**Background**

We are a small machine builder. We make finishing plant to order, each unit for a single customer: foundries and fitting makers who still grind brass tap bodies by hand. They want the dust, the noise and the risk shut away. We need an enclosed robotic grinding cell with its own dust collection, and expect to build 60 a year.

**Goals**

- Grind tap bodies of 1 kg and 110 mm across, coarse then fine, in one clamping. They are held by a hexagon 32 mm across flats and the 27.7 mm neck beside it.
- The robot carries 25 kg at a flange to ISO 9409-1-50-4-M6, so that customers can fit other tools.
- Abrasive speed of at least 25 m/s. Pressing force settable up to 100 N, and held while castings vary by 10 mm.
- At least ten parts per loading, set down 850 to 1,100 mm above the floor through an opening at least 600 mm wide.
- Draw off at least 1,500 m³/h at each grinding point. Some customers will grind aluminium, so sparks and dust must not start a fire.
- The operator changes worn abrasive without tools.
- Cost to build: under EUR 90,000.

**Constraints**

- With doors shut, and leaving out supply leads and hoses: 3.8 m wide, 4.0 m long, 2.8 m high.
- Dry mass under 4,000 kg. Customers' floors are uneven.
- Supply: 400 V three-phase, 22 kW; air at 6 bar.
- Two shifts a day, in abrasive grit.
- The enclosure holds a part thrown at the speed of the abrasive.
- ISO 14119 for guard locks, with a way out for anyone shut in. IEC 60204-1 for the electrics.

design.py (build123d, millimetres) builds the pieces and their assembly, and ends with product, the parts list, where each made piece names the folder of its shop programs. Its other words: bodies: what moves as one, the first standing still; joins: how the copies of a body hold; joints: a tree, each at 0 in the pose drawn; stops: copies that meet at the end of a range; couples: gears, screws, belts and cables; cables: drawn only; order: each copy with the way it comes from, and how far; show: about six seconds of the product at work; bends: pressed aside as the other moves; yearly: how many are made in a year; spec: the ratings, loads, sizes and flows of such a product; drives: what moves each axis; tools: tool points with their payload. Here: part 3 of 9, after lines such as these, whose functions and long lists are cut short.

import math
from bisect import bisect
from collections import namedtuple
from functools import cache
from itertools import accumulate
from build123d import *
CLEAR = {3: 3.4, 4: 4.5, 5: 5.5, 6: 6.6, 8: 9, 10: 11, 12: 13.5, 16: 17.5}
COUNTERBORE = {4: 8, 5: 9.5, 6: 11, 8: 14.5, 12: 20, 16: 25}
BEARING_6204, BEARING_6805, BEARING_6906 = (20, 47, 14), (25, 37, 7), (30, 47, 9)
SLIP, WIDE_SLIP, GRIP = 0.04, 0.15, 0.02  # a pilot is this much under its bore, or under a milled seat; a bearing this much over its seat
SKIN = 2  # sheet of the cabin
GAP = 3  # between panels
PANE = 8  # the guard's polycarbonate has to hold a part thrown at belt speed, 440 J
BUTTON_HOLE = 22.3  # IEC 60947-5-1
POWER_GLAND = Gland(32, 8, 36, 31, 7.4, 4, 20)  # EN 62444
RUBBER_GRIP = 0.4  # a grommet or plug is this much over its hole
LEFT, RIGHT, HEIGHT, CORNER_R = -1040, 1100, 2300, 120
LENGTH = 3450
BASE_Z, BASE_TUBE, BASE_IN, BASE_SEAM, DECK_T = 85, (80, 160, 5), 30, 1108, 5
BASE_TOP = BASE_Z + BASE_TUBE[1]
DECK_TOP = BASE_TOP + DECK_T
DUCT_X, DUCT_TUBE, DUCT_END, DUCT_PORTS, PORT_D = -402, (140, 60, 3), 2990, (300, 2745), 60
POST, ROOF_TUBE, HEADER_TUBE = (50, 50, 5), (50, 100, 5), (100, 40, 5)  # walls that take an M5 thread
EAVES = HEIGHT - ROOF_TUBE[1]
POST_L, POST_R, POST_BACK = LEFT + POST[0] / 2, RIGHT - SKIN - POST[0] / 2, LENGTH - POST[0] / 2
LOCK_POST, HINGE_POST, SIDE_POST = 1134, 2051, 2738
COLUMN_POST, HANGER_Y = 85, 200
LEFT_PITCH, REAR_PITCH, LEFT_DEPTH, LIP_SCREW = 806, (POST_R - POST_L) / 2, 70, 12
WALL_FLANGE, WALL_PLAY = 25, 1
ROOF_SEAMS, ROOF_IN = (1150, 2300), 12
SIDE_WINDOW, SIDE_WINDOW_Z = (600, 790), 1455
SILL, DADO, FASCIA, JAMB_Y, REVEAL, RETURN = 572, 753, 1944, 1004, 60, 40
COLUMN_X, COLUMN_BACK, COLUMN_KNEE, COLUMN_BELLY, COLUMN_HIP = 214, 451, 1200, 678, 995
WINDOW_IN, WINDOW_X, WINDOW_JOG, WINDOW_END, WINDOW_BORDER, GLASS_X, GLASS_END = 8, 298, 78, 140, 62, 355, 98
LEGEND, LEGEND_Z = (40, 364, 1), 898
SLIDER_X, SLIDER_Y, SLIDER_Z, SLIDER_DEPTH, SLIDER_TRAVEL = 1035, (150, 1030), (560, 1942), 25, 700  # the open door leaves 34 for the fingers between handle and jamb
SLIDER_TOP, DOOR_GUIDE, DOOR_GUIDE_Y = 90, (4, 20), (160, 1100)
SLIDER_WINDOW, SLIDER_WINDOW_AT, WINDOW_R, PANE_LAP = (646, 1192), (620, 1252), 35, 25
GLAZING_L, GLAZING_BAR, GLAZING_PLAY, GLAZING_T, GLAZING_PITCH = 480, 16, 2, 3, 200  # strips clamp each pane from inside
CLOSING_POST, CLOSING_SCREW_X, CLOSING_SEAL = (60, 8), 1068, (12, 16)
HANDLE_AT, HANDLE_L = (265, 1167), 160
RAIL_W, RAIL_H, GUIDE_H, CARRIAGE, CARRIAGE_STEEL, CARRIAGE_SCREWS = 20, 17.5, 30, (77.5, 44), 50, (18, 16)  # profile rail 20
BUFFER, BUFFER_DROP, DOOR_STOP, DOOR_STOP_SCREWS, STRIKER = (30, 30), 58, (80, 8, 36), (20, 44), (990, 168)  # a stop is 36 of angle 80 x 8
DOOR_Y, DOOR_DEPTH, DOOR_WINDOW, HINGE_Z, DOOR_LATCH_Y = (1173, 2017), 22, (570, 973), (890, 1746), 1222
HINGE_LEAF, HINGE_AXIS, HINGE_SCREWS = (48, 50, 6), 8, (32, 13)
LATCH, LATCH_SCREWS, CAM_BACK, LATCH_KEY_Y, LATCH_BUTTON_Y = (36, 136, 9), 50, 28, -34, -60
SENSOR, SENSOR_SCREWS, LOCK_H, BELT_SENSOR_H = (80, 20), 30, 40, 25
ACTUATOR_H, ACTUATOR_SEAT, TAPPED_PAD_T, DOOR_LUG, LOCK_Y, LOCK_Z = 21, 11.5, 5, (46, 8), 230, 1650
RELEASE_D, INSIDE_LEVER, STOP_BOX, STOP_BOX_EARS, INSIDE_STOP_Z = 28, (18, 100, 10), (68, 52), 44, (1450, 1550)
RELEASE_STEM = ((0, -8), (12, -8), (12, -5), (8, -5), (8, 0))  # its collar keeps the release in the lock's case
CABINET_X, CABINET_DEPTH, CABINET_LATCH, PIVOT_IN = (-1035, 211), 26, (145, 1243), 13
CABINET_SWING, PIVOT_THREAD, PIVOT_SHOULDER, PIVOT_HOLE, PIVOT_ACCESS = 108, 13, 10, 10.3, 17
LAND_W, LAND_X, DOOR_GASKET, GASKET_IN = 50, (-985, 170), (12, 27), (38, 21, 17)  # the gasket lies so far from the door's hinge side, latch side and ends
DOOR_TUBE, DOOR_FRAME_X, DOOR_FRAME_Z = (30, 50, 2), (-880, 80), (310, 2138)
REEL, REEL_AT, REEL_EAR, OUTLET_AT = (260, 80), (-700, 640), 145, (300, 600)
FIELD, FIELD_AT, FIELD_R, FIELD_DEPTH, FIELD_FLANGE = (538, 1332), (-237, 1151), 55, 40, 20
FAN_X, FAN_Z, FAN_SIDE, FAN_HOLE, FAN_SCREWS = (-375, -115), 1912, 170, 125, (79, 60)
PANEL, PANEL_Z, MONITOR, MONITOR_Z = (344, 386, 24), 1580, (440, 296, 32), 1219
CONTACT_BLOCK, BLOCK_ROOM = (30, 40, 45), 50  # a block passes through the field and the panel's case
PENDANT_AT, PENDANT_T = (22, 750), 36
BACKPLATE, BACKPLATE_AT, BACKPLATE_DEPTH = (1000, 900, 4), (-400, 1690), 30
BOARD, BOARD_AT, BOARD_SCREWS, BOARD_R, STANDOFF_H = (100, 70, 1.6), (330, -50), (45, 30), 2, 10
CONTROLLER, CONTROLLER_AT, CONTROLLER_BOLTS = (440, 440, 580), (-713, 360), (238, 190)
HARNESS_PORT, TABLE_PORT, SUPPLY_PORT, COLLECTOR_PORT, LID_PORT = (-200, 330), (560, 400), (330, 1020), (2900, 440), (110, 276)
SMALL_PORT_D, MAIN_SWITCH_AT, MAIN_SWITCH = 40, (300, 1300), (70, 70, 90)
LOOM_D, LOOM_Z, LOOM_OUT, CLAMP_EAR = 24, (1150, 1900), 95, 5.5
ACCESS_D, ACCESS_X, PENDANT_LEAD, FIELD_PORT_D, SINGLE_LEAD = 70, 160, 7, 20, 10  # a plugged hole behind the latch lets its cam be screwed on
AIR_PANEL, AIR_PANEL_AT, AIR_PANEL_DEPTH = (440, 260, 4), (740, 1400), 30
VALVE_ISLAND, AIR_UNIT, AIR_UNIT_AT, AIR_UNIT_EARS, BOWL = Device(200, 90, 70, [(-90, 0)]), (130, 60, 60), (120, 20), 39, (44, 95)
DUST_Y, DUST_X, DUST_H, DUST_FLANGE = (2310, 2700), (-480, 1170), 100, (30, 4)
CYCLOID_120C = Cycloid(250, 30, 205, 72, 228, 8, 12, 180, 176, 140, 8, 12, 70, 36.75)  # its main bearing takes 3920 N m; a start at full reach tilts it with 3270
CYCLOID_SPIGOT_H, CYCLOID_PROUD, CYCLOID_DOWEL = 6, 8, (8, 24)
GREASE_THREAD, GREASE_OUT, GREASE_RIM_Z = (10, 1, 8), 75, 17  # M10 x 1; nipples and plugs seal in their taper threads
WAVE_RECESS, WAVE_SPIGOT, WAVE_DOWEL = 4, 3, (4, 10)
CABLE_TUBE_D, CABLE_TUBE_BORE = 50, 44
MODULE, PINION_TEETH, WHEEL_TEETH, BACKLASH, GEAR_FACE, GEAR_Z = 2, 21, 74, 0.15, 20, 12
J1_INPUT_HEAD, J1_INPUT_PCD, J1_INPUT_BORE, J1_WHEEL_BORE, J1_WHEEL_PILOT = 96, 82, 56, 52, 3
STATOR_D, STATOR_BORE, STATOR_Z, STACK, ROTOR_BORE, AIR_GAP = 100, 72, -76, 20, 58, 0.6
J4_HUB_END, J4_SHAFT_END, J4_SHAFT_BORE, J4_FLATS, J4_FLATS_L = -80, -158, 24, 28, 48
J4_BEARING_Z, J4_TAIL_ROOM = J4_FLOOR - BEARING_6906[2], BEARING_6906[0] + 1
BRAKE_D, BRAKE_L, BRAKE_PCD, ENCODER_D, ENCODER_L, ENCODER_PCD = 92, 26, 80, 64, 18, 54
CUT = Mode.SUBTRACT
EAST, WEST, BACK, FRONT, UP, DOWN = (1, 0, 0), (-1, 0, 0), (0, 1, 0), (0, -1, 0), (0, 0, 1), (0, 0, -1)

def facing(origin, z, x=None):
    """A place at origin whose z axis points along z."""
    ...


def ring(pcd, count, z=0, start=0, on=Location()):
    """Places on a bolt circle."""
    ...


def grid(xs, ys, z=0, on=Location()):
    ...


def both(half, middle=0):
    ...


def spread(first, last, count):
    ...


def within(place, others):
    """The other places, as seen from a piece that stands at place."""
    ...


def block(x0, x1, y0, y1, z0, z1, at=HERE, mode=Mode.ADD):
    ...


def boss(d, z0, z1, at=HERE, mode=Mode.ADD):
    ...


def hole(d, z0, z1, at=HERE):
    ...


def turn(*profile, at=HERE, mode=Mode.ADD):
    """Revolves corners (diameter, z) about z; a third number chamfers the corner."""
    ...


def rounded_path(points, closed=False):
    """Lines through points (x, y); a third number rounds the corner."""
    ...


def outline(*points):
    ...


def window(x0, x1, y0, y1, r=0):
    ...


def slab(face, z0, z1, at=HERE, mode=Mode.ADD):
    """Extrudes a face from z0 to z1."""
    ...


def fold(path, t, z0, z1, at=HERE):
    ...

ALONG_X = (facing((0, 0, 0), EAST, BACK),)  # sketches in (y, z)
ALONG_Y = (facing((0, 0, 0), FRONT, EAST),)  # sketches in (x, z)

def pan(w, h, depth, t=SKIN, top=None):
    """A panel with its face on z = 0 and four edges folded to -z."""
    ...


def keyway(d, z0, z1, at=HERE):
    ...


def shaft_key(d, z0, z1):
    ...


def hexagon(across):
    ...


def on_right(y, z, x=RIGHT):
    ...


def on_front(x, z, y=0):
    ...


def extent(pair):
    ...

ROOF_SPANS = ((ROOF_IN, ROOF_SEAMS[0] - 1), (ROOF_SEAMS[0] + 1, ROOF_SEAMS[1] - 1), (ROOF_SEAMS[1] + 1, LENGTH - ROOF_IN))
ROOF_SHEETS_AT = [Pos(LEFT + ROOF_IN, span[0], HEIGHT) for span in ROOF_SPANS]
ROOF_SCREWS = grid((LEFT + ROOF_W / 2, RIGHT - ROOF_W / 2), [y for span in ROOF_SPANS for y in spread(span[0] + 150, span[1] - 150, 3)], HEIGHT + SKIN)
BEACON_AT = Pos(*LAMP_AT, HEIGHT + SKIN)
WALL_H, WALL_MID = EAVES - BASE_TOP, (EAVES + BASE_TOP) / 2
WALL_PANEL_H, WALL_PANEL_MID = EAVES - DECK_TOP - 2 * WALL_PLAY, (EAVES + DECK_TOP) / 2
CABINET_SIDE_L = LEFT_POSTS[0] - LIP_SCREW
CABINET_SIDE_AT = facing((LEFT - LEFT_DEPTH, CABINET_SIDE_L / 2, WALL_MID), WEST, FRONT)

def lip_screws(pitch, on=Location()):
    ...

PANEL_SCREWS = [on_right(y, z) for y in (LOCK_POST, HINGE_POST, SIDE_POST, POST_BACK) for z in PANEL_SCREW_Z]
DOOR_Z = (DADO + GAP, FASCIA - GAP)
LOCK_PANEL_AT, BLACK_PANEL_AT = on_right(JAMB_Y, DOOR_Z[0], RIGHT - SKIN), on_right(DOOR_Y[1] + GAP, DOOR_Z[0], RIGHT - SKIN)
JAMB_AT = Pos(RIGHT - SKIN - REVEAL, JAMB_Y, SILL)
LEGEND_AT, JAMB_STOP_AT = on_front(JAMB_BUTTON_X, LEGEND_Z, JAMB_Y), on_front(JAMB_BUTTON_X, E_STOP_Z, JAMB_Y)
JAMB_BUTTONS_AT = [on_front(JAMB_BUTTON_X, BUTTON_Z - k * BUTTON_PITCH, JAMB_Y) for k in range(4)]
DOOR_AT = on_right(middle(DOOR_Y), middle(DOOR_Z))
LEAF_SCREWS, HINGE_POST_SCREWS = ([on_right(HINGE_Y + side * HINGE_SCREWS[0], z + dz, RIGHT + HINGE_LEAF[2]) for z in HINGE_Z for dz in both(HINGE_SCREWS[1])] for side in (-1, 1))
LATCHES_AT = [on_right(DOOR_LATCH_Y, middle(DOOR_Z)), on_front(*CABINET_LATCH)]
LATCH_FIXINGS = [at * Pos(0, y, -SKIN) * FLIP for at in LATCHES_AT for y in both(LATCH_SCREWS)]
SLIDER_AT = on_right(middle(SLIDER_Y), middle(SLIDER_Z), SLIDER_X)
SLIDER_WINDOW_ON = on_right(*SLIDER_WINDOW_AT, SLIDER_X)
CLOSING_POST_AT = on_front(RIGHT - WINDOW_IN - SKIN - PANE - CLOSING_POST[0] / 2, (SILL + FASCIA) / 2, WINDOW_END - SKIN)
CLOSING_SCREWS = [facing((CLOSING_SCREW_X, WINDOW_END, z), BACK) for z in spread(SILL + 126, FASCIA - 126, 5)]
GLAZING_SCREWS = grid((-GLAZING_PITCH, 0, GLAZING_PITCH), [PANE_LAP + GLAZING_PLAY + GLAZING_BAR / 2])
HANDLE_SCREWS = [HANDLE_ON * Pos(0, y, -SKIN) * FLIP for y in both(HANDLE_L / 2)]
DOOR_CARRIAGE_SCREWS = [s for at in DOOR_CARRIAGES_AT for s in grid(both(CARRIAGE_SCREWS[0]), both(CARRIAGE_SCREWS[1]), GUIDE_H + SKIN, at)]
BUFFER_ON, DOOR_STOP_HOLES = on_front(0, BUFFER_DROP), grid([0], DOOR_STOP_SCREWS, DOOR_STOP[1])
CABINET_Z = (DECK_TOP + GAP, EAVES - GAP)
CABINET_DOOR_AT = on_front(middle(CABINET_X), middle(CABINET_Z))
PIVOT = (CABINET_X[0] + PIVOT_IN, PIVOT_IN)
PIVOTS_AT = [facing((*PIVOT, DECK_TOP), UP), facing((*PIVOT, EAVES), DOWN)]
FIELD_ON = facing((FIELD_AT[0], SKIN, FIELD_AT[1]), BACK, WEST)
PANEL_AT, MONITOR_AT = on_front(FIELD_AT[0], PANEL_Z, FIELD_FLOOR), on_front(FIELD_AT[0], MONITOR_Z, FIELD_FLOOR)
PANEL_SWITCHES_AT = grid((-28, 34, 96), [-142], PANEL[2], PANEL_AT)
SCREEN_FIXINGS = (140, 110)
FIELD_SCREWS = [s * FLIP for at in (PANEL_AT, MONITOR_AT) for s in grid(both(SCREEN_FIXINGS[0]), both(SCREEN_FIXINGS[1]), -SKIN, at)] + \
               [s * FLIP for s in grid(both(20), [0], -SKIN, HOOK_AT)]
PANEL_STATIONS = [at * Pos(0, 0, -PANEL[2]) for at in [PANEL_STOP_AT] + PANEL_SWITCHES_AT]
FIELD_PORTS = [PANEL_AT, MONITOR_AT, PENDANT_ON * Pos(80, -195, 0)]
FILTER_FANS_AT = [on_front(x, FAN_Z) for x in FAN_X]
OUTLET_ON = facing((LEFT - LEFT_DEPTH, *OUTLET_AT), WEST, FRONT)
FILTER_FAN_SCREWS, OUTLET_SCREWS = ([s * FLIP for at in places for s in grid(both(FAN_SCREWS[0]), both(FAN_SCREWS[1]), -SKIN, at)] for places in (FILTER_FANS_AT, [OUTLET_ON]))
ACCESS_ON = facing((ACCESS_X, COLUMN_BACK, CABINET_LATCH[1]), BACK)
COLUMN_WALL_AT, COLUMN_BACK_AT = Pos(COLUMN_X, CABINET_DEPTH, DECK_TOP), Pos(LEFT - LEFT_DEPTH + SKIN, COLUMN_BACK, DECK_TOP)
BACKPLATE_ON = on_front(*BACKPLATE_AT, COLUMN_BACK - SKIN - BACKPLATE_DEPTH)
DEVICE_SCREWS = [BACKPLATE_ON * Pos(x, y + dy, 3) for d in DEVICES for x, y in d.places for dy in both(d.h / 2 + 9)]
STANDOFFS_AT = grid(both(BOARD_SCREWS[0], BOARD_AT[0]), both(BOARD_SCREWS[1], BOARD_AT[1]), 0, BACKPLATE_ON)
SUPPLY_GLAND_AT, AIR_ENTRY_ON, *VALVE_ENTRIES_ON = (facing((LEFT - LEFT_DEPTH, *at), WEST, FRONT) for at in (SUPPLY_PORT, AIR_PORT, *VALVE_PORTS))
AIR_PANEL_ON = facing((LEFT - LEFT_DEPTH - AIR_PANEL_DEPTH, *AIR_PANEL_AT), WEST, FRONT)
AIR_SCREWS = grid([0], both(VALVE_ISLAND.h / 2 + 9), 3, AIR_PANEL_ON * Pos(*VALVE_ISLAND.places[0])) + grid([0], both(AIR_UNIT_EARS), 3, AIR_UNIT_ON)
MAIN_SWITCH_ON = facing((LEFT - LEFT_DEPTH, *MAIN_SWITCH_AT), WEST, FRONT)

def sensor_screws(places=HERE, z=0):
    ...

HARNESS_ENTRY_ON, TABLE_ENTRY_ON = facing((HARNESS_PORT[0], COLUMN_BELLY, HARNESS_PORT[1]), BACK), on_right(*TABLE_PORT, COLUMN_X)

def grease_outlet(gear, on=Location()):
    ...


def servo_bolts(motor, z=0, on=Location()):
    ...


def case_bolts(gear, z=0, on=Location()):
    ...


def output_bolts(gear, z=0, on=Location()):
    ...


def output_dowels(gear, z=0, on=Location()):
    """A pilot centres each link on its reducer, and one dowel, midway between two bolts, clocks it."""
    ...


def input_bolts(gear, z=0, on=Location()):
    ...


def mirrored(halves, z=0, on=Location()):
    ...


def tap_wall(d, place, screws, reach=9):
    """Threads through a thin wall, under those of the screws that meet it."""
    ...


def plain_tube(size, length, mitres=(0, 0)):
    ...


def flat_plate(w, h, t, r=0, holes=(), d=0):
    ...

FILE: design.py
def make_door_guide():  # keeps the foot of the sliding door from being pushed in
    (t, high), lip = DOOR_GUIDE, SLIDER_X - SLIDER_DEPTH - GAP - RIGHT + SKIN
    with BuildPart() as guide:
        fold([(0, 0), (lip, 0), (lip, high + t)], t, -extent(DOOR_GUIDE_Y), 0, ALONG_Y)
    return guide.part


def make_tapped_pad():
    return flat_plate(*SENSOR, TAPPED_PAD_T, 0, sensor_screws(), 4)


def make_door_lug():  # one carries the sliding door's strike, and one meets its front buffer
    wide, t = DOOR_LUG
    with BuildPart() as lug:
        slab(window(*both(SENSOR[0] / 2), SENSOR[1] / 2 - wide, SENSOR[1] / 2, 4), 0, t)
        hole(4, 0, t, sensor_screws())
    return lug.part


# ---------------------------------------------------------------- cabin skins

def corner_band(high):
    """From the control column round the corner to the jamb."""
    wide = RIGHT - COLUMN_X
    with BuildPart() as skin:
        fold([(0, REVEAL), (0, 0), (wide, 0, CORNER_R - SKIN), (wide, JAMB_Y)], SKIN, 0, high)
    return skin.part


def make_corner_skirt():
    with BuildPart() as skin:
        add(corner_band(SILL - BASE_TOP))
        block(0, 2 * SKIN + 1, 0, REVEAL, 0, DECK_T + 0.5, mode=CUT)  # the return stands on the deck
    return skin.part


def make_corner_fascia():
    return corner_band(EAVES - FASCIA)


def make_sill():
    wide, end = RIGHT - SKIN - COLUMN_X, JAMB_Y + 90
    with BuildPart() as sill:
        slab(outline((2 * SKIN, SKIN), (wide, SKIN, CORNER_R - SKIN), (wide, end), (wide - REVEAL, end), (wide - REVEAL, WINDOW_JOG + 4, 30), (2 * SKIN, WINDOW_JOG + 4)), 0, SKIN)
    return sill.part


def post_notches(z0, z1):
    """Cuts the return of a side band away at the jamb and the posts."""
    half = POST[0] / 2 + 1
    block(-RETURN, 0, 0, LOCK_POST + half - JAMB_Y, z0, z1, mode=CUT)
    block(-RETURN, 0, -half, half, z0, z1, grid([0], [y - JAMB_Y for y in (HINGE_POST, SIDE_POST, POST_BACK)]), CUT)


def make_side_skirt():
    high = DADO - BASE_TOP
    with BuildPart() as skin:
        fold([(0, 0), (0, high), (-RETURN, high)], SKIN, JAMB_Y - LENGTH, 0, ALONG_Y)
        post_notches(high - 2 * SKIN - 1, high)
        block(-SKIN, 0, DUST_Y[0] - 4 - JAMB_Y, DUST_Y[1] + 4 - JAMB_Y, 0, DECK_T + DUST_H + 6, mode=CUT)
        hole(SMALL_PORT_D, -SKIN, 0, [on_right(COLLECTOR_PORT[0] - JAMB_Y, COLLECTOR_PORT[1] - BASE_TOP, 0)])
    return skin.part


def make_side_fascia():
    with BuildPart() as skin:
        fold([(-RETURN, 0), (0, 0), (0, EAVES - FASCIA)], SKIN, JAMB_Y - LENGTH, 0, ALONG_Y)
        post_notches(0, 2 * SKIN + 1)
    return skin.part


def make_jamb():
    with BuildPart() as jamb:
        fold([(0, 60), (0, 0), (REVEAL, 0), (REVEAL, 26)], SKIN, 0, FASCIA - SILL)
        hole(BUTTON_HOLE, -SKIN, 0, within(JAMB_AT, [JAMB_STOP_AT] + JAMB_BUTTONS_AT))
    return jamb.part


def make_legend_plate():
    return flat_plate(*LEGEND, 2, within(LEGEND_AT, [JAMB_STOP_AT] + JAMB_BUTTONS_AT), BUTTON_HOLE)


def make_window_frame():
    """Its origin lies on the axis of the rounded corner."""
    r, x, high = CORNER_R - WINDOW_IN, RIGHT - CORNER_R, FASCIA - SILL
    jog, end = WINDOW_JOG - CORNER_R, WINDOW_END - CORNER_R
    with BuildPart() as frame:
        fold([(COLUMN_X - x, jog), (WINDOW_X - x, jog), (WINDOW_X - x, -r), (r, -r, r - SKIN), (r, end), (r - 36, end)], SKIN, 0, high)
        reach = 2 * r * Vector(r, GLASS_END - CORNER_R).normalized()
        slab(outline((GLASS_X - x, 0), (GLASS_X - x, -2 * r), (reach.X, -2 * r), (reach.X, reach.Y), (0, 0)), WINDOW_BORDER, high - WINDOW_BORDER, mode=CUT)
        hole(CLEAR[5], -SKIN, 0, within(Pos(x, CORNER_R, SILL), CLOSING_SCREWS))
    return frame.part


def make_corner_pane():  # bent hot, at 155 C over a felt-covered form, and cooled on it, so that the bend holds no stress
    r = CORNER_R - WINDOW_IN - SKIN
    with BuildPart() as pane:
        fold([(GLASS_X - PANE_LAP - RIGHT + CORNER_R, -r), (r, -r, r - PANE), (r, WINDOW_END - CORNER_R - 5)], PANE, 0, FASCIA - SILL - 2 * (WINDOW_BORDER - PANE_LAP))
    return pane.part


def make_closing_post():  # holds the corner pane's edge, and the sliding door shuts against it
    with BuildPart() as post:
        add(flat_plate(CLOSING_POST[0], FASCIA - SILL - 2 * SKIN, CLOSING_POST[1]))
        hole(5, -20, 0, within(CLOSING_POST_AT, CLOSING_SCREWS))
    return post.part


def make_closing_seal():
    return flat_plate(CLOSING_SEAL[0], FASCIA - SILL - 16, CLOSING_SEAL[1])


def make_glazing_bar():  # lies beside the pane and is as thick
    near = PANE_LAP + GLAZING_PLAY
    with BuildPart() as bar:
        block(*both(GLAZING_L / 2), near, near + GLAZING_BAR, 0, PANE)
        hole(5, 0, PANE, GLAZING_SCREWS)
    return bar.part


def make_glazing_strip():
    with BuildPart() as strip:
        slab(window(*both(GLAZING_L / 2), GLAZING_PLAY, PANE_LAP + GLAZING_PLAY + GLAZING_BAR, 3), 0, GLAZING_T)
        hole(CLEAR[5], 0, GLAZING_T, GLAZING_SCREWS)
    return strip.part


def screwed_sheet(w, h, at, screws, corner=0):
    with BuildPart() as sheet:
        slab(outline((0, 0), (w, 0, corner), (w, h), (0, h)), 0, SKIN)
        hole(CLEAR[5], -SKIN, 0, within(at, screws))
    return sheet.part


def make_lock_panel():
    return screwed_sheet(DOOR_Y[0] - GAP - JAMB_Y, extent(DOOR_Z), LOCK_PANEL_AT, PANEL_SCREWS)


def make_black_panel():
    return screwed_sheet(LENGTH - DOOR_Y[1] - GAP, extent(DOOR_Z), BLACK_PANEL_AT, PANEL_SCREWS + [s * Pos(0, 0, -HINGE_LEAF[2]) for s in HINGE_POST_SCREWS])


def roof_sheet(k, corner=0):
    return screwed_sheet(RIGHT - LEFT - 2 * ROOF_IN, extent(ROOF_SPANS[k]), ROOF_SHEETS_AT[k], ROOF_SCREWS, corner)


def make_front_roof():
    with BuildPart() as sheet:
        add(roof_sheet(0, CORNER_R - ROOF_IN))
        hole(BUTTON_HOLE, -SKIN, 0, within(ROOF_SHEETS_AT[0], [BEACON_AT]))
    return sheet.part


def make_middle_roof():
    return roof_sheet(1)


def make_rear_roof():  # lets the air in that the collector draws
    with BuildPart() as sheet:
        add(roof_sheet(2))
        slab(window(-200, 200, -15, 15, 14), 0, SKIN, grid(spread(560, 1560, 3), spread(700, 1000, 6)), CUT)
    return sheet.part


def wall_panel(pitch):
    """A sheet that is screwed on two posts; between them its head and foot are folded in."""
    x, y = (pitch - POST[0]) / 2 - SKIN, WALL_PANEL_H / 2
    with BuildPart() as panel:
        fold([(y, -WALL_FLANGE), (y, 0), (-y, 0), (-y, -WALL_FLANGE)], SKIN, -x, x, ALONG_X)
        block(*both((pitch - GAP) / 2), *both(y - 2 * SKIN), -SKIN, 0)
        hole(CLEAR[5], -SKIN, 0, lip_screws(pitch))
    return panel.part


def make_left_panel():
    return wall_panel(LEFT_PITCH)


def make_rear_panel():
    return wall_panel(REAR_PITCH)


def opening(size, grow=0, r=WINDOW_R):
    return window(*both(size[0] / 2 + grow), *both(size[1] / 2 + grow), max(r + grow, 3))


def make_window_panel():
    with BuildPart() as panel:
        add(make_left_panel())
        slab(opening(SIDE_WINDOW), -SKIN, 0, [Pos(0, SIDE_WINDOW_Z - WALL_PANEL_MID, 0)], CUT)
    return panel.part


def pane(size):
    with BuildPart() as glass:
        slab(opening(size, PANE_LAP), 0, PANE)
    return glass.part


def make_side_pane():
    return pane(SIDE_WINDOW)

# ---------------------------------------------------------------- doors

def latch_holes(door, k):
    hole(BUTTON_HOLE, -SKIN, 0, within(door, LATCHES_AT[k:k + 1]))
    hole(CLEAR[5], -SKIN, 0, within(door, LATCH_FIXINGS[2 * k:2 * k + 2]))


def make_sliding_door():
    with BuildPart() as door:
        pan(extent(SLIDER_Y), extent(SLIDER_Z), SLIDER_DEPTH, top=SLIDER_TOP)
        slab(opening(SLIDER_WINDOW), -SKIN, 0, within(SLIDER_AT, [SLIDER_WINDOW_ON]), CUT)
        hole(CLEAR[5], -SKIN, 0, within(SLIDER_AT, HANDLE_SCREWS + DOOR_CARRIAGE_SCREWS))
    return door.part


def make_sliding_pane():
    return pane(SLIDER_WINDOW)


def make_service_door():
    with BuildPart() as door:
        pan(extent(DOOR_Y), extent(DOOR_Z), DOOR_DEPTH)
        slab(opening(DOOR_WINDOW), -SKIN, 0, mode=CUT)
        hole(CLEAR[5], -10, 0, within(DOOR_AT, LEAF_SCREWS))
        latch_holes(DOOR_AT, 0)
    return door.part


def make_service_pane():
    return pane(DOOR_WINDOW)


def make_cabinet_door():
    at = CABINET_DOOR_AT
    with BuildPart() as door:
        pan(extent(CABINET_X), extent(CABINET_Z), CABINET_DEPTH)
        slab(opening(FIELD, 0, FIELD_R), -SKIN, 0, within(at, [on_front(*FIELD_AT)]), CUT)
        slab(opening((FAN_HOLE, FAN_HOLE), 0, 4), -SKIN, 0, within(at, FILTER_FANS_AT), CUT)
        hole(CLEAR[4], -SKIN, 0, within(at, FILTER_FAN_SCREWS))
        hole(8.4, 0, 8, within(at, PIVOTS_AT))
        latch_holes(at, 1)
    return door.part


def make_door_stile():
    return plain_tube(DOOR_TUBE, extent(DOOR_FRAME_Z))


def make_door_tie():
    return plain_tube(DOOR_TUBE, extent(DOOR_FRAME_X) - DOOR_TUBE[0])


def make_control_field():
    """A steel tray with four sides at 45 degrees. Its mitres are welded and dressed, and its flanges spot-welded behind the door."""
    deep, bend = FIELD_DEPTH, SKIN * math.tan(math.radians(22.5))
    slope = deep * math.sqrt(2) - 2 * bend
    with BuildPart() as tray:
        for angle, (across, along) in ((0, FIELD), (90, FIELD[::-1])):
            x, y, on = across / 2, along / 2 - deep - bend, Rot(0, 0, angle)
            fold([(-x - FIELD_FLANGE, 0), (-x, 0), (deep - x, deep), (x - deep, deep), (x, 0), (x + FIELD_FLANGE, 0)], SKIN, -y, y, [on * ALONG_Y[0]])
            tip = y + (slope - bend) / math.sqrt(2)
            slab(outline((bend, -y), (slope, -tip), (slope, tip), (bend, y)), 0, SKIN, [on * Rot(0, 0, side) * Pos(x - deep, 0, deep) * Rot(0, 45, 0) for side in (0, 180)])
        hole(CLEAR[5], -SKIN, 0, within(FIELD_ON, FIELD_SCREWS))
        hole(FIELD_PORT_D, -SKIN, 0, within(FIELD_ON, FIELD_PORTS))
        hole(BLOCK_ROOM, -SKIN, 0, within(FIELD_ON, PANEL_STATIONS))
    return tray.part


def make_pivot_pin():
    top = PIVOT_SHOULDER + 7
    with BuildPart() as pin:
        turn((0, -PIVOT_THREAD), (8, -PIVOT_THREAD, 0.8), (8, 0), (10, 0), (10, PIVOT_SHOULDER), (16, PIVOT_SHOULDER), (16, top, 0.5), (0, top))
        slab(hexagon(5), top - 4, top, mode=CUT)
    return pin.part


def make_door_gasket():
    (wide, high), (hinge_in, latch_in, end_in) = DOOR_GASKET, GASKET_IN
    x0, x1, y = hinge_in - extent(CABINET_X) / 2, extent(CABINET_X) / 2 - latch_in, extent(CABINET_Z) / 2 - end_in
    with BuildPart() as strip:
        slab(window(x0, x1, -y, y, wide + 3), 0, high)
        slab(window(x0 + wide, x1 - wide, wide - y, y - wide, 3), 0, high, mode=CUT)
    return strip.part


def make_pendant_reel():
    d, high = REEL
    with BuildPart() as reel:
        turn((0, 0), (d, 0), (d, high, 8), (0, high))
        block(*both(SENSOR[0] / 2), *both(REEL_EAR + SENSOR[1] / 2), 0, CLAMP_EAR)
        hole(CLEAR[4], 0, CLAMP_EAR, mirrored((SENSOR_SCREWS, REEL_EAR)))
    return reel.part


def hinge_leaf(side):
    wide, high, t = HINGE_LEAF
    block(-HINGE_AXIS, t - HINGE_AXIS, side * GAP / 2, side * wide, *both(high / 2))
    hole(CLEAR[5], -20, 0, [facing((0, side * HINGE_SCREWS[0], z), EAST) for z in both(HINGE_SCREWS[1])])


def make_hinge_fixed():
    knuckles = [Pos(0, 0, z) for z in both(19)]
    with BuildPart() as leaf:
        hinge_leaf(1)
        hole(2 * HINGE_AXIS + 0.6, -13, 13)
        boss(2 * HINGE_AXIS, -6, 6, knuckles)
        block(6, 14, HINGE_LEAF[2] - HINGE_AXIS, 4, -6, 6, knuckles)  # the stop at 90 degrees
        boss(8, -13, 13)
    return leaf.part


def make_hinge_moving():
    with BuildPart() as leaf:
        hinge_leaf(-1)
        block(-10, 0, -HINGE_AXIS - 0.3, 0, -6.1, 6.1, [Pos(0, 0, z) for z in both(19)], CUT)
        boss(2 * HINGE_AXIS, -12.9, 12.9)
        hole(8.1, -13, 13)
    return leaf.part


def make_latch_housing():
    w, h, t = LATCH
    with BuildPart() as housing:
        slab(window(*both(w / 2), *both(h / 2), 8), 0, t)
        boss(12, t, t + 4, [Pos(0, LATCH_BUTTON_Y)])  # push button
        boss(22, 0.1 - CAM_BACK, 0)
        hole(12.1, -CAM_BACK, t)
        block(-9.2, 9.2, 0, 9.2, -12.1, -7.9, mode=CUT)  # a quarter turn for the spindle's lug
        hole(5, 0, 7.5, grid([0], both(LATCH_SCREWS)))
    return housing.part


def make_latch_handle():
    t = LATCH[2]
    with BuildPart() as handle:
        slab(window(-11, 11, -52, 52, 6), t + 0.1, t + 9)
        slab(outline((20, t + 9), (46, t + 9), (46, t + 17, 4), (30, t + 17, 4)), -11, 11, ALONG_X)  # its raised head
        boss(16, t + 9, t + 11, [Pos(0, LATCH_KEY_Y)])  # key barrel
        block(-1, 1, *both(4, LATCH_KEY_Y), t + 6, t + 11, mode=CUT)
        boss(12, -CAM_BACK, t + 0.1)
        slab(outline((0, 0), (8.5, 0), (6, 6), (0, 8.5)), -12, -8)
        block(-4, 4, -4, 4, -CAM_BACK - 3.9, -CAM_BACK)
        hole(6, -CAM_BACK - 4, -CAM_BACK + 10)
    return handle.part


def make_latch_cam():
    with BuildPart() as cam:
        slab(window(-11, 45, -10, 10, 5), -CAM_BACK - 4, -CAM_BACK)
        chamfer(cam.faces().sort_by(Axis.Z)[-1].edges(), 3.5)  # rides up on the keeper, and draws the door on to its gasket
        block(-4, 4, -4, 4, -CAM_BACK - 4, -CAM_BACK, mode=CUT)
    return cam.part


def make_inside_handle():  # the service door's cam, with a lever that opens the latch from the cell
    (wide, long, t), back = INSIDE_LEVER, -CAM_BACK - 4
    with BuildPart() as handle:
        add(make_latch_cam())
        block(*both(wide / 2), 6, 26, back, -CAM_BACK - 2)
        block(*both(wide / 2), 14, 26, back - 8, back)
        slab(window(*both(wide / 2), 14, long, 5), back - 8 - t, back - 8)
    return handle.part


def make_bow_handle():
    half, out = HANDLE_L / 2, 32
    with BuildPart() as handle:
        bow = Wire(rounded_path([(-half, 0), (-half, out, 12), (half, out, 12), (half, 0)])).moved(ALONG_X[0])
        sweep(Face(Wire.make_circle(5)).moved(Pos(0, -half, 0)), bow)
        hole(5, 0, 12, grid([0], both(half)))
    return handle.part


def rail_section(play=0):
    half, waist = RAIL_W / 2 + play, 7.3 + play
    side = [(half, 0), (half, 7 + play), (waist, 9 + play), (waist, 12 - play), (half, 14 - play), (half, RAIL_H + play)]
    return outline(*side, *[(-y, z) for y, z in side[::-1]])


@cache
def profile_rail(length, holes):
    with BuildPart() as rail:
        slab(rail_section(), *both(length / 2), ALONG_X)
        hole(6, 0, RAIL_H, grid(holes, [0]))
        hole(9.5, 9, RAIL_H, grid(holes, [0]))
    return rail.part


@cache
def carriage():
    with BuildPart() as slider:
        block(*both(CARRIAGE[0] / 2), *both(CARRIAGE[1] / 2 - 1), 4.6, GUIDE_H - 1)
        block(*both(CARRIAGE_STEEL / 2), *both(CARRIAGE[1] / 2), 4.6, GUIDE_H)
        slab(rail_section(0.03), -50, 50, ALONG_X, CUT)
        hole(5, GUIDE_H - 8, GUIDE_H, mirrored(CARRIAGE_SCREWS))
    return slider.part


def make_buffer():
    with BuildPart() as buffer:
        turn((0, -10), (8, -10, 0.8), (8, 0), (BUFFER[0], 0), (*BUFFER, 2), (0, BUFFER[1]))
    return buffer.part


def make_door_stop():  # hangs under the header and carries the buffer
    leg, t, long = DOOR_STOP
    with BuildPart() as bracket:
        slab(outline((0, 0), (leg, 0), (leg, t), (t, t), (t, leg), (0, leg)), *both(long / 2), ALONG_X)
        hole(CLEAR[5], -t, 0, DOOR_STOP_HOLES)
        hole(8, -t, 0, [BUFFER_ON])
    return bracket.part


# ---------------------------------------------------------------- control column

def make_column_wall():
    back, belly, top = COLUMN_BACK - CABINET_DEPTH, COLUMN_BELLY - CABINET_DEPTH, EAVES - SKIN - DECK_TOP
    with BuildPart() as wall:
        fold([(-44, 0), (0, 0), (0, 20)], SKIN, 0, top)
        slab(outline((20, 0), (belly, 0), (belly, COLUMN_HIP - DECK_TOP), (back, COLUMN_KNEE - DECK_TOP), (back, top), (20, top)), -SKIN, 0, ALONG_X)
        hole(SMALL_PORT_D, -SKIN, 0, [on_right(TABLE_PORT[0] - CABINET_DEPTH, TABLE_PORT[1] - DECK_TOP, 0)])
    return wall.part


def fill_the_side(foot, head):
    """Lets an upright sheet fill the cabinet side's channel, down to its lower flange and into both its bends.
    foot, head: where the sheet's rear face meets the side at its lower and its upper end, both at the deck's height."""
    low, top = BASE_TOP + SKIN - DECK_TOP, EAVES - SKIN - DECK_TOP
    slab(outline((0, low, SKIN), (LEFT_DEPTH - SKIN, low), (LEFT_DEPTH - SKIN, 0), (0, 0)), 0, SKIN, [foot * ALONG_Y[0]])
    slab(outline((-1, top - SKIN - 1), (0, top - SKIN - 1), (0, top, SKIN), (SKIN + 1, top), (SKIN + 1, top + 1), (-1, top + 1)), 0, SKIN, [head * ALONG_Y[0]], CUT)


def make_column_back():  # seam welded all round, so that no dust of the cell reaches the electrics
    belly, wide = COLUMN_BELLY - COLUMN_BACK, COLUMN_X - SKIN - COLUMN_BACK_AT.position.X
    with BuildPart() as wall:
        fold([(belly, 0), (belly, COLUMN_HIP - DECK_TOP), (0, COLUMN_KNEE - DECK_TOP), (0, EAVES - SKIN - DECK_TOP)], SKIN, 0, wide, ALONG_X)
        fill_the_side(Pos(0, belly), Location())
        hole(PORT_D, -SKIN, 0, within(COLUMN_BACK_AT, [HARNESS_ENTRY_ON]))
        hole(ACCESS_D, -SKIN, 0, within(COLUMN_BACK_AT, [ACCESS_ON]))
    return wall.part


def make_column_lid():  # runs over the column post to the side's upper flange
    with BuildPart() as lid:
        block(0, COLUMN_X - LEFT, 0, COLUMN_BACK - CABINET_DEPTH, 0, SKIN)
        hole(PORT_D, 0, SKIN, [Pos(LID_PORT[0] - LEFT, LID_PORT[1] - CABINET_DEPTH)])
    return lid.part


def make_hinge_land():  # the door's gasket presses on it, and it leaves room for the door's edge to swing
    back, x = COLUMN_POST - POST[0] / 2 - SKIN, PIVOT[0] + 20
    with BuildPart() as land:
        fold([(LEFT - LEFT_DEPTH + SKIN, back), (x, back), (x, CABINET_DEPTH), (LAND_X[0], CABINET_DEPTH)], SKIN, 0, EAVES - SKIN - DECK_TOP)
        fill_the_side(*[Pos(LEFT - LEFT_DEPTH + SKIN, back + SKIN)] * 2)
    return land.part


def make_gasket_land():
    return flat_plate(extent(LAND_X), LAND_W, SKIN)


def make_cabinet_side():
    with BuildPart() as panel:
        pan(CABINET_SIDE_L, WALL_H, LEFT_DEPTH)
        hole(POWER_GLAND.d + 0.3, -SKIN, 0, within(CABINET_SIDE_AT, [SUPPLY_GLAND_AT]))
        hole(SMALL_PORT_D, -SKIN, 0, within(CABINET_SIDE_AT, [AIR_ENTRY_ON, *VALVE_ENTRIES_ON]))
        hole(BUTTON_HOLE, -SKIN, 0, within(CABINET_SIDE_AT, [MAIN_SWITCH_ON]))
        slab(opening((FAN_HOLE, FAN_HOLE), 0, 4), -SKIN, 0, within(CABINET_SIDE_AT, [OUTLET_ON]), CUT)
        hole(CLEAR[4], -SKIN, 0, within(CABINET_SIDE_AT, OUTLET_SCREWS))
    return panel.part


def make_backplate():
    x, depth, t = BACKPLATE[0] / 2, BACKPLATE_DEPTH, BACKPLATE[2]
    with BuildPart() as plate:
        fold([(x, -depth), (x, 0), (-x, 0), (-x, -depth)], t, *both(BACKPLATE[1] / 2), ALONG_Y)
        tap_wall(4, BACKPLATE_ON, DEVICE_SCREWS)
        tap_wall(3, BACKPLATE_ON, STANDOFFS_AT)
    return plate.part


def make_air_panel():
    x, depth, t = AIR_PANEL[0] / 2, AIR_PANEL_DEPTH, AIR_PANEL[2]
    with BuildPart() as plate:
        fold([(x, -depth), (x, 0), (-x, 0), (-x, -depth)], t, *both(AIR_PANEL[1] / 2), ALONG_Y)
        tap_wall(4, AIR_PANEL_ON, AIR_SCREWS)
    return plate.part


def make_air_unit():
    (w, h, d), (bowl, deep) = AIR_UNIT, BOWL
    regulator, dump = (facing((x, 0, d / 2), BACK) for x in (w / 4, -w / 4))
    with BuildPart() as unit:
        slab(window(*both(w / 2), *both(h / 2), 3), 0, d)
        block(-9, 9, *both(AIR_UNIT_EARS + 9), 0, 3)
        hole(CLEAR[4], 0, 3, grid([0], both(AIR_UNIT_EARS)))
        turn((0, -h / 2 - deep - 18), (10, -h / 2 - deep - 18), (10, -h / 2 - deep), (bowl, -h / 2 - deep, 10), (bowl, 0), (36, 0), (36, h / 2 + 45, 3), (0, h / 2 + 45), at=[regulator])  # drain, bowl, knob
        turn((0, -h / 2 - 50), (22, -h / 2 - 50, 3), (22, 0), (32, 0), (32, h / 2 + 35, 2), (0, h / 2 + 35), at=[dump])  # silencer, solenoids
        boss(40, d, d + 18, [Pos(w / 4, 0)])  # gauge
    return unit.part


@cache
def device(w, h, d, fins):
    """A bought unit for the backplate, with a lug and a row of terminals at each end"""
    ends = [Rot(0, 0, 0), Rot(0, 0, 180)]
    with BuildPart() as unit:
        slab(window(*both(w / 2), *both(h / 2), 3), 0, d)
        block(-12, 12, h / 2, h / 2 + 18, 0, 3, ends)
        hole(CLEAR[4], 0, 3, grid([0], both(h / 2 + 9)))
        block(*both(w / 2), h / 2 - 0.16 * h, h / 2, 0.72 * d, d, ends, CUT)
        hole(5, 0.72 * d - 3, d, grid(spread(9 - w / 2, w / 2 - 9, max(round(w / 22), 3)), both(0.42 * h)))
        block(*both(0.32 * w), 0, 0.24 * h, d - 1, d, mode=CUT)
        if fins:
            block(-3.5, 3.5, *both(h / 2), 5, fins, grid(spread(10 - w / 2, w / 2 - 10, w // 10 - 1), [0]), CUT)  # heat sink
    return unit.part


def make_controller():
    w, d, h = CONTROLLER
    with BuildPart() as box:
        slab(window(*both(w / 2), *both(d / 2), 6), 0, h)
        block(*both(w / 2 + 32), *both(d / 2 - 10), 0, 4)
        hole(CLEAR[5], 0, 4, mirrored(CONTROLLER_BOLTS))
        block(-150, 150, -d / 2, 3 - d / 2, 0, 8, [Pos(0, 0, z) for z in spread(80, 240, 9)], CUT)
        boss(50, 0, 14, [on_front(140, h - 90, -d / 2)])
    return box.part


def make_interface_board():
    return flat_plate(*BOARD, BOARD_R, mirrored(BOARD_SCREWS), 3.2)


def make_standoff():
    with BuildPart() as pillar:
        slab(hexagon(5.5), 0, STANDOFF_H)
        boss(3, -6, 0)
        hole(3, STANDOFF_H - 7, STANDOFF_H)
    return pillar.part


def filter_grille(deep):
    half = FAN_SIDE / 2
    with BuildPart() as grille:
        slab(window(-half, half, -half, half, 5), 0, 10)
        slab(outline((0, 10), (11, 10), (11, 3), (8, 3)), 10 - half, half - 10, [ALONG_X[0] * Pos(y, 0, 0) for y in spread(10 - half, half - 21, 9)], CUT)
        block(-60, 60, -60, 60, -deep, 0)
        hole(112, -deep, 4)
        hole(4, 0, 9, mirrored(FAN_SCREWS))
    return grille.part


def make_filter_fan():
    with BuildPart() as fan:
        add(filter_grille(45))
        boss(44, -45, -15)
        block(-58, 58, -3, 3, -45, -41, [Rot(0, 0, 45), Rot(0, 0, 135)])
    return fan.part


def screen_case(face, t, glass, at):
    with BuildPart() as case:
        slab(face, 0, t)
        block(*both(glass[0] / 2), *both(glass[1] / 2), t - 2, t, [at], CUT)
        hole(5, 0, 10, mirrored(SCREEN_FIXINGS))
    return case.part


PANEL_GLASS, PANEL_GLASS_ON, MONITOR_GLASS, MONITOR_GLASS_ON = (310, 228), Pos(0, 54), (416, 226), Pos(0, 10)


def make_operator_panel():
    x, y = PANEL[0] / 2, PANEL[1] / 2
    face = outline((-x, -y, 14), (70 - x, -y), (78 - x, 10 - y), (x - 78, 10 - y), (x - 70, -y), (x, -y, 14), (x, y, 18), (-x, y, 18))
    with BuildPart() as panel:
        add(screen_case(face, PANEL[2], PANEL_GLASS, PANEL_GLASS_ON))
        block(-x, x, -76, -73, PANEL[2] - 2, PANEL[2], mode=CUT)
        with BuildSketch(Plane.XY.offset(PANEL[2])):  # the raised rim of the display
            add(window(6 - x, x - 6, -71, y - 6, 12))
            add(window(12 - x, x - 12, -65, y - 12, 6), mode=CUT)
        extrude(amount=2)
        block(-75, 75, y - 22, y - 4, PANEL[2], PANEL[2] + 3)  # the name plate
        block(-22, 22, 28, 52, 0, 1, within(PANEL_AT, PANEL_SWITCHES_AT))  # a label holder over each switch
        hole(BUTTON_HOLE, 0, PANEL[2], within(PANEL_AT, PANEL_STATIONS))
        hole(BLOCK_ROOM, 0, PANEL[2] - SKIN, within(PANEL_AT, PANEL_STATIONS))  # for the contact blocks
    return panel.part


def make_monitor():
    x, y = MONITOR[0] / 2, MONITOR[1] / 2
    with BuildPart() as monitor:
        add(screen_case(opening(MONITOR, 0, 5), MONITOR[2], MONITOR_GLASS, MONITOR_GLASS_ON))
        block(-x, x, 28 - y, 30 - y, MONITOR[2] - 1.5, MONITOR[2], mode=CUT)  # the seam of the lower bezel
        block(x - 120, x - 20, 7 - y, 21 - y, MONITOR[2] - 1, MONITOR[2], mode=CUT)  # the field of its keys
    return monitor.part


PENDANT_SCREEN, PENDANT_SCREEN_ON, PENDANT_KEYS, PENDANT_KEYS_ON = (140, 96), Pos(-22, 76), (136, 166), Pos(-22, -78)


def make_pendant():
    with BuildPart() as case:
        slab(outline((-132, 198, 25), (-132, 130, 15), (-120, 120), (-128, -110, 30), (-78, -200, 20), (10, -180), (20, -162), (122, -162, 12), (126, 130), (146, 145, 10), (146, 198, 25)), 0, PENDANT_T)
        chamfer(case.faces().sort_by(Axis.Z)[-1].edges(), 3)
        for size, at in ((PENDANT_SCREEN, PENDANT_SCREEN_ON), (PENDANT_KEYS, PENDANT_KEYS_ON)):
            block(*both(size[0] / 2), *both(size[1] / 2), PENDANT_T - 2, PENDANT_T, [at], CUT)
        boss(34, PENDANT_T, PENDANT_T + 10, [Pos(-95, 165)])  # the enabling selector
        block(55, 95, 188, 198, 0, PENDANT_T, mode=CUT)  # the notch in the rubber edge
        block(-31, 31, 88, 130, 0, 14, mode=CUT)  # the pocket that the hook enters
        block(-31, 31, 130, 143, 7.8, 14, mode=CUT)
    return case.part


def make_pendant_keys():
    with BuildPart() as keys:
        block(*both(PENDANT_KEYS[0] / 2), *both(PENDANT_KEYS[1] / 2), 0, 2)
        block(-8, 8, -6.5, 6.5, 2, 3.5, grid(spread(-55, 55, 6), spread(-72, 72, 9)))
    return keys.part


def make_pendant_hook():
    with BuildPart() as hook:
        block(-30, 30, -10, 10, 0, 13)
        block(-30, 30, 10, 22, 8, 13)
        hole(5, 0, 10, grid(both(20), [0]))
    return hook.part


def stop_head(size=40):
    with BuildPart() as head:
        turn((0, 0), (20, 0), (20, 9), (size, 9, 1), (size, 20, 2), (0.6 * size, 27), (0, 28))
    return head.part


def knob(d, high):
    with BuildPart() as part:
        turn((0, 0), (d, 0), (d, high, 1.5), (0, high))
    return part.part


def make_selector():
    with BuildPart() as part:
        add(panel_part((29.5, 0), (29.5, 10, 1.5)))
        block(-4, 4, -14, 14, 10, 24)
    return part.part


@cache
def panel_part(*front, back=16):
    """A bought part on an M22 barrel: its outline before the panel as corners (diameter, z)."""
    with BuildPart() as part:
        turn((0, -back), (22, -back), (22, 0), *front, (0, front[-1][1]))
    return part.part


def gland(g):
    with BuildPart() as body:
        turn((g.cable + 0.4, -g.thread), (g.d, -g.thread), (g.d, 0), (g.spanner - 1, 0), (g.spanner - 1, g.high, 4), (g.cable + 0.4, g.high))
        slab(hexagon(g.spanner), 0, g.hexagon)
        hole(g.cable + 0.4, 0, g.hexagon)
    return body.part


@cache
def grommet(d, wall=3, long=7, grip=RUBBER_GRIP):
    with BuildPart() as bush:
        turn((d - 2 * wall, -long, 0.6), (d + grip, -long, 0.6), (d + grip, 0), (d + 6, 0), (d + 6, 2, 0.6), (d - 2 * wall, 2, 0.6))
    return bush.part


def entry_insert(d, leads, long=7, grip=RUBBER_GRIP):
    """A split rubber insert that closes round each of the leads (diameter, x, y)"""
    with BuildPart() as insert:
        turn((0, -long), (d + grip, -long, 0.6), (d + grip, 0), (d + 6, 0), (d + 6, 2, 0.6), (0, 2))
        for lead, x, y in leads:
            hole(lead, -long, 2, [Pos(x, y)])
    return insert.part


@cache
def lock_nut(d=22, spanner=27, high=5):
    with BuildPart() as part:
        slab(hexagon(spanner), 0, high)
        hole(d, 0, high)
    return part.part


def make_switch_handle():
    with BuildPart() as handle:
        add(panel_part((65, 0), (65, 6, 1), (50, 6), (50, 18, 2)))
        block(-6, 6, -25, 25, 18, 36)
        hole(8, -7, 7, [facing((0, 14, 27), EAST)])  # for a padlock
    return handle.part


def make_switch_body():
    w, h, d = MAIN_SWITCH
    with BuildPart() as body:
        boss(32, 0, 16)
        slab(window(*both(w / 2), *both(h / 2), 4), 16, d)
        hole(22, 0, 16)
    return body.part


def make_loom_clamp():
    r = LOOM_D / 2
    with BuildPart() as clamp:
        block(*both(SENSOR[0] / 2), *both(SENSOR[1] / 2), 0, CLAMP_EAR)
        slab(outline((-r - 4, 0), (r + 4, 0), (r + 4, LOOM_D + 4, r), (-r - 4, LOOM_D + 4, r)), *both(SENSOR[1] / 2), ALONG_Y)
        slab(outline((-r, 0), (r, 0), (r, LOOM_D, r - 4), (-r, LOOM_D, r - 4)), *both(SENSOR[1] / 2), ALONG_Y, CUT)
        hole(CLEAR[4], 0, CLAMP_EAR, sensor_screws())
    return clamp.part


def make_earth_stud():
    with BuildPart() as stud:
        turn((0, 0), (18, 0), (18, 4), (6, 4), (6, 20, 0.6), (0, 20))
        slab(hexagon(10), 4, 12)
    return stud.part


def make_contact_block():
    with BuildPart() as contacts:
        boss(29, 0, 14)
        slab(opening(CONTACT_BLOCK, 0, 4), 14, CONTACT_BLOCK[2])
        hole(22, 0, 14)
        hole(6, CONTACT_BLOCK[2] - 4, CONTACT_BLOCK[2], grid(both(8), both(13)))
    return contacts.part


def sensor(high):
    with BuildPart() as case:
        add(flat_plate(*SENSOR, high, 3, sensor_screws(), CLEAR[4]))
        boss(12, SENSOR[0] / 2, SENSOR[0] / 2 + 12, [facing((0, 0, 12), EAST)])
    return case.part


def make_guard_lock():
    with BuildPart() as lock:
        add(sensor(LOCK_H))
        turn(*RELEASE_STEM, (0, 0), at=[Pos(0, 0, LOCK_H)], mode=CUT)
    return lock.part


def make_escape_release():  # pressed from the cell, it draws the lock's bolt without power and opens both channels
    with BuildPart() as button:
        turn(*RELEASE_STEM, (14, 0), (14, 8), (RELEASE_D, 8, 1), (RELEASE_D, 17, 3), (0, 20))
    return button.part


def make_stop_box():
    side, high = STOP_BOX
    with BuildPart() as box:
        slab(window(*both(side / 2), *both(side / 2), 6), 0, high)
        slab(window(*both(STOP_BOX_EARS + 8), -10, 10, 4), 0, CLAMP_EAR)
        hole(CLEAR[4], 0, CLAMP_EAR, grid(both(STOP_BOX_EARS), [0]))
        hole(22, high - 17, high)
        boss(16, side / 2, side / 2 + 14, [facing((0, 20, high / 2), EAST)])  # its gland
    return box.part


def make_actuator():
    with BuildPart() as case:
        add(flat_plate(*SENSOR, ACTUATOR_H, 3, sensor_screws(), CLEAR[4]))
        hole(COUNTERBORE[4], ACTUATOR_SEAT, ACTUATOR_H, sensor_screws())
    return case.part


def make_work_lamp():
    with BuildPart() as lamp:
        slab(window(-22, 22, 0, 36, 10), -300, 300, ALONG_X)
        block(-328, 328, -15, 15, 0, 4)
        hole(CLEAR[5], 0, 4, grid(both(315), [0]))
    return lamp.part


# ---------------------------------------------------------------- bought drive units

@cache
def servo_case(s):
    half, tail = s.square / 2, 0.72 * s.length
    with BuildPart() as case:
        slab(window(*both(half), *both(half), s.square / 7), -s.flange, 0)
        slab(window(*both(half), *both(half), s.square / 7), -tail, -s.flange)
        waist = s.pcd / math.sqrt(8) - 0.9 * s.screw - 0.5
        block(waist, half, waist, half, -tail, -s.flange, [Rot(0, 0, a) for a in range(0, 360, 90)], CUT)  # room for the screws
        turn((0, -tail), (0.74 * s.square, -tail), (0.74 * s.square, -s.length, 0.05 * s.square), (0, -s.length))  # brake and encoder
        block(*both(0.14 * s.square), 0, 0.48 * s.square, -tail, -tail - 0.18 * s.square, [Rot(0, 0, 0), Rot(0, 0, 180)])  # power and encoder sockets
        boss(s.spigot - (WIDE_SLIP if s.spigot > 100 else SLIP), 0, s.spigot_h)
        hole(CLEAR[s.screw], -s.flange, 0, servo_bolts(s))
        hole(s.shaft + 0.2, -0.6 * s.length, s.spigot_h)
        hole(2 * s.shaft + 0.2, -0.6 * s.length, -0.2 * s.length)
    return case.part


@cache
def servo_shaft(s):
    with BuildPart() as shaft:
        turn((0, 0.1 - 0.6 * s.length), (s.shaft, 0.1 - 0.6 * s.length), (s.shaft, s.shaft_l, 0.5), (0, s.shaft_l))
        boss(2 * s.shaft, 0.1 - 0.6 * s.length, -0.1 - 0.2 * s.length)  # the rotor, between its bearings
        shaft_key(s.shaft, 0.3 * s.shaft_l, s.shaft_l - 2)
    return shaft.part


@cache
def cycloid_case(g):
    top = g.height - CYCLOID_PROUD
    with BuildPart() as case:
        turn((g.input + 0.4, -CYCLOID_SPIGOT_H), (g.spigot - WIDE_SLIP, -CYCLOID_SPIGOT_H, 1), (g.spigot - WIDE_SLIP, 0), (g.od, 0), (g.od, g.flange, 1),
             (g.body, g.flange), (g.body, top, 1), (g.out + 0.4, top), (g.out + 0.4, 12), (g.input + 0.4, 12))
        hole(CLEAR[g.screw], 0, g.flange, case_bolts(g))
        hole(GREASE_THREAD[0], -GREASE_THREAD[2] - 1, 0, [grease_outlet(g)])
        hole(6, (g.out - g.od) / 2, 0, [grease_outlet(g)])
    return case.part


@cache
def cycloid_output(g):
    with BuildPart() as carrier:
        turn((0, 12.2), (g.out - WIDE_SLIP, 12.2), (g.out - WIDE_SLIP, g.height, 0.5), (0, g.height))
        hole(g.input + 0.4, 12.2, g.height - 12)
        if g.input > CABLE_TUBE_D:
            hole(J1_INPUT_BORE, 12.2, g.height)
        hole(g.out_screw, g.height - 2 * g.out_screw, g.height, output_bolts(g))
        hole(CYCLOID_DOWEL[0], g.height - CYCLOID_DOWEL[1] / 2, g.height, output_dowels(g))
    return carrier.part


@cache
def cycloid_input(g, motor, gap):
    """The sun shaft, keyed on a motor whose flange stands gap behind the reducer."""
    start = motor.spigot_h + 1 - gap
    with BuildPart() as shaft:
        turn((0, start), (g.input, start), (g.input, g.height - 12.2, 2), (0, g.height - 12.2))
        hole(motor.shaft, start, motor.shaft_l - gap)
        keyway(motor.shaft, start, motor.shaft_l - gap)
    return shaft.part


def make_j1_input():
    g = CYCLOID_120C
    with BuildPart() as tube:
        turn((J1_INPUT_BORE, -GEAR_Z), (J1_INPUT_HEAD, -GEAR_Z), (J1_INPUT_HEAD, -CYCLOID_SPIGOT_H - 0.2), (g.input, -CYCLOID_SPIGOT_H - 0.2),
             (g.input, g.height - 12.2), (J1_INPUT_BORE, g.height - 12.2))
        hole(5, -GEAR_Z, -CYCLOID_SPIGOT_H - 0.2, ring(J1_INPUT_PCD, 6))
    return tube.part

@cache
def wave_housing(g):
    with BuildPart() as case:
        turn((g.shaft + 0.4, -g.depth), (g.body - SLIP, -g.depth, 0.8), (g.body - SLIP, 0), (g.od, 0), (g.od, g.flange), (g.body, g.flange),
             (g.body, g.out_z - 1, 0.8), (g.out + 0.4, g.out_z - 1), (g.out + 0.4, 2), (g.shaft + 0.4, 2))
        hole(CLEAR[g.screw], 0, g.flange, case_bolts(g))
    return case.part


@cache
def wave_output(g):
    with BuildPart() as disc:
        turn((g.shaft + 0.4, 2.2), (g.out, 2.2), (g.out, g.out_z, 0.5), (g.pilot, g.out_z, 0.3), (g.pilot, g.out_z - WAVE_RECESS), (g.shaft + 0.4, g.out_z - WAVE_RECESS))
        hole(g.out_screw, g.out_z - 2 * g.out_screw, g.out_z, output_bolts(g))
        hole(WAVE_DOWEL[0], g.out_z - WAVE_DOWEL[1] / 2, g.out_z, output_dowels(g))
    return disc.part


@cache
def wave_input(g):
    low, top = g.out_z + 1 - g.length, g.out_z - WAVE_RECESS - 0.5
    with BuildPart() as shaft:
        turn((g.bore, low), (g.input, low), (g.input, -g.depth - 0.2), (g.shaft, -g.depth - 0.2), (g.shaft, top), (g.bore, top))
        hole(g.in_screw, low, low + 5.5, input_bolts(g))
    return shaft.part


def make_j4_stator():
    with BuildPart() as stator:
        boss(STATOR_D, 0, STACK)
        turn((STATOR_BORE + 2, -6, 1.5), (STATOR_D - 5, -6, 1.5), (STATOR_D - 5, STACK + 6, 1.5), (STATOR_BORE + 2, STACK + 6, 1.5))  # windings
        hole(STATOR_BORE, 0, STACK)
    return stator.part


def make_j4_brake():
    with BuildPart() as brake:
        turn((0, 0), (BRAKE_D, 0), (BRAKE_D, BRAKE_L, 1), (0, BRAKE_L))
        hole(J4_TAIL_ROOM, 0, BRAKE_L)
        hole(68.4, 5.6, 12.4)
        hole(CLEAR[4], 0, BRAKE_L, ring(BRAKE_PCD, 3))
        hole(3, BRAKE_L - 8, BRAKE_L, ring(ENCODER_PCD, 2, start=90))
    return brake.part


def make_j4_brake_disc():
    """It slides on the shaft's two flats, so that the armature can clamp it and free it."""
    with BuildPart() as disc:
        boss(68, 0, 6.4)
        with BuildSketch() as bore:
            Circle(BEARING_6906[0] / 2 + 0.05)
            Rectangle(BRAKE_D, J4_FLATS + 0.1, mode=Mode.INTERSECT)
        extrude(bore.sketch, 6.4, mode=CUT)
    return disc.part
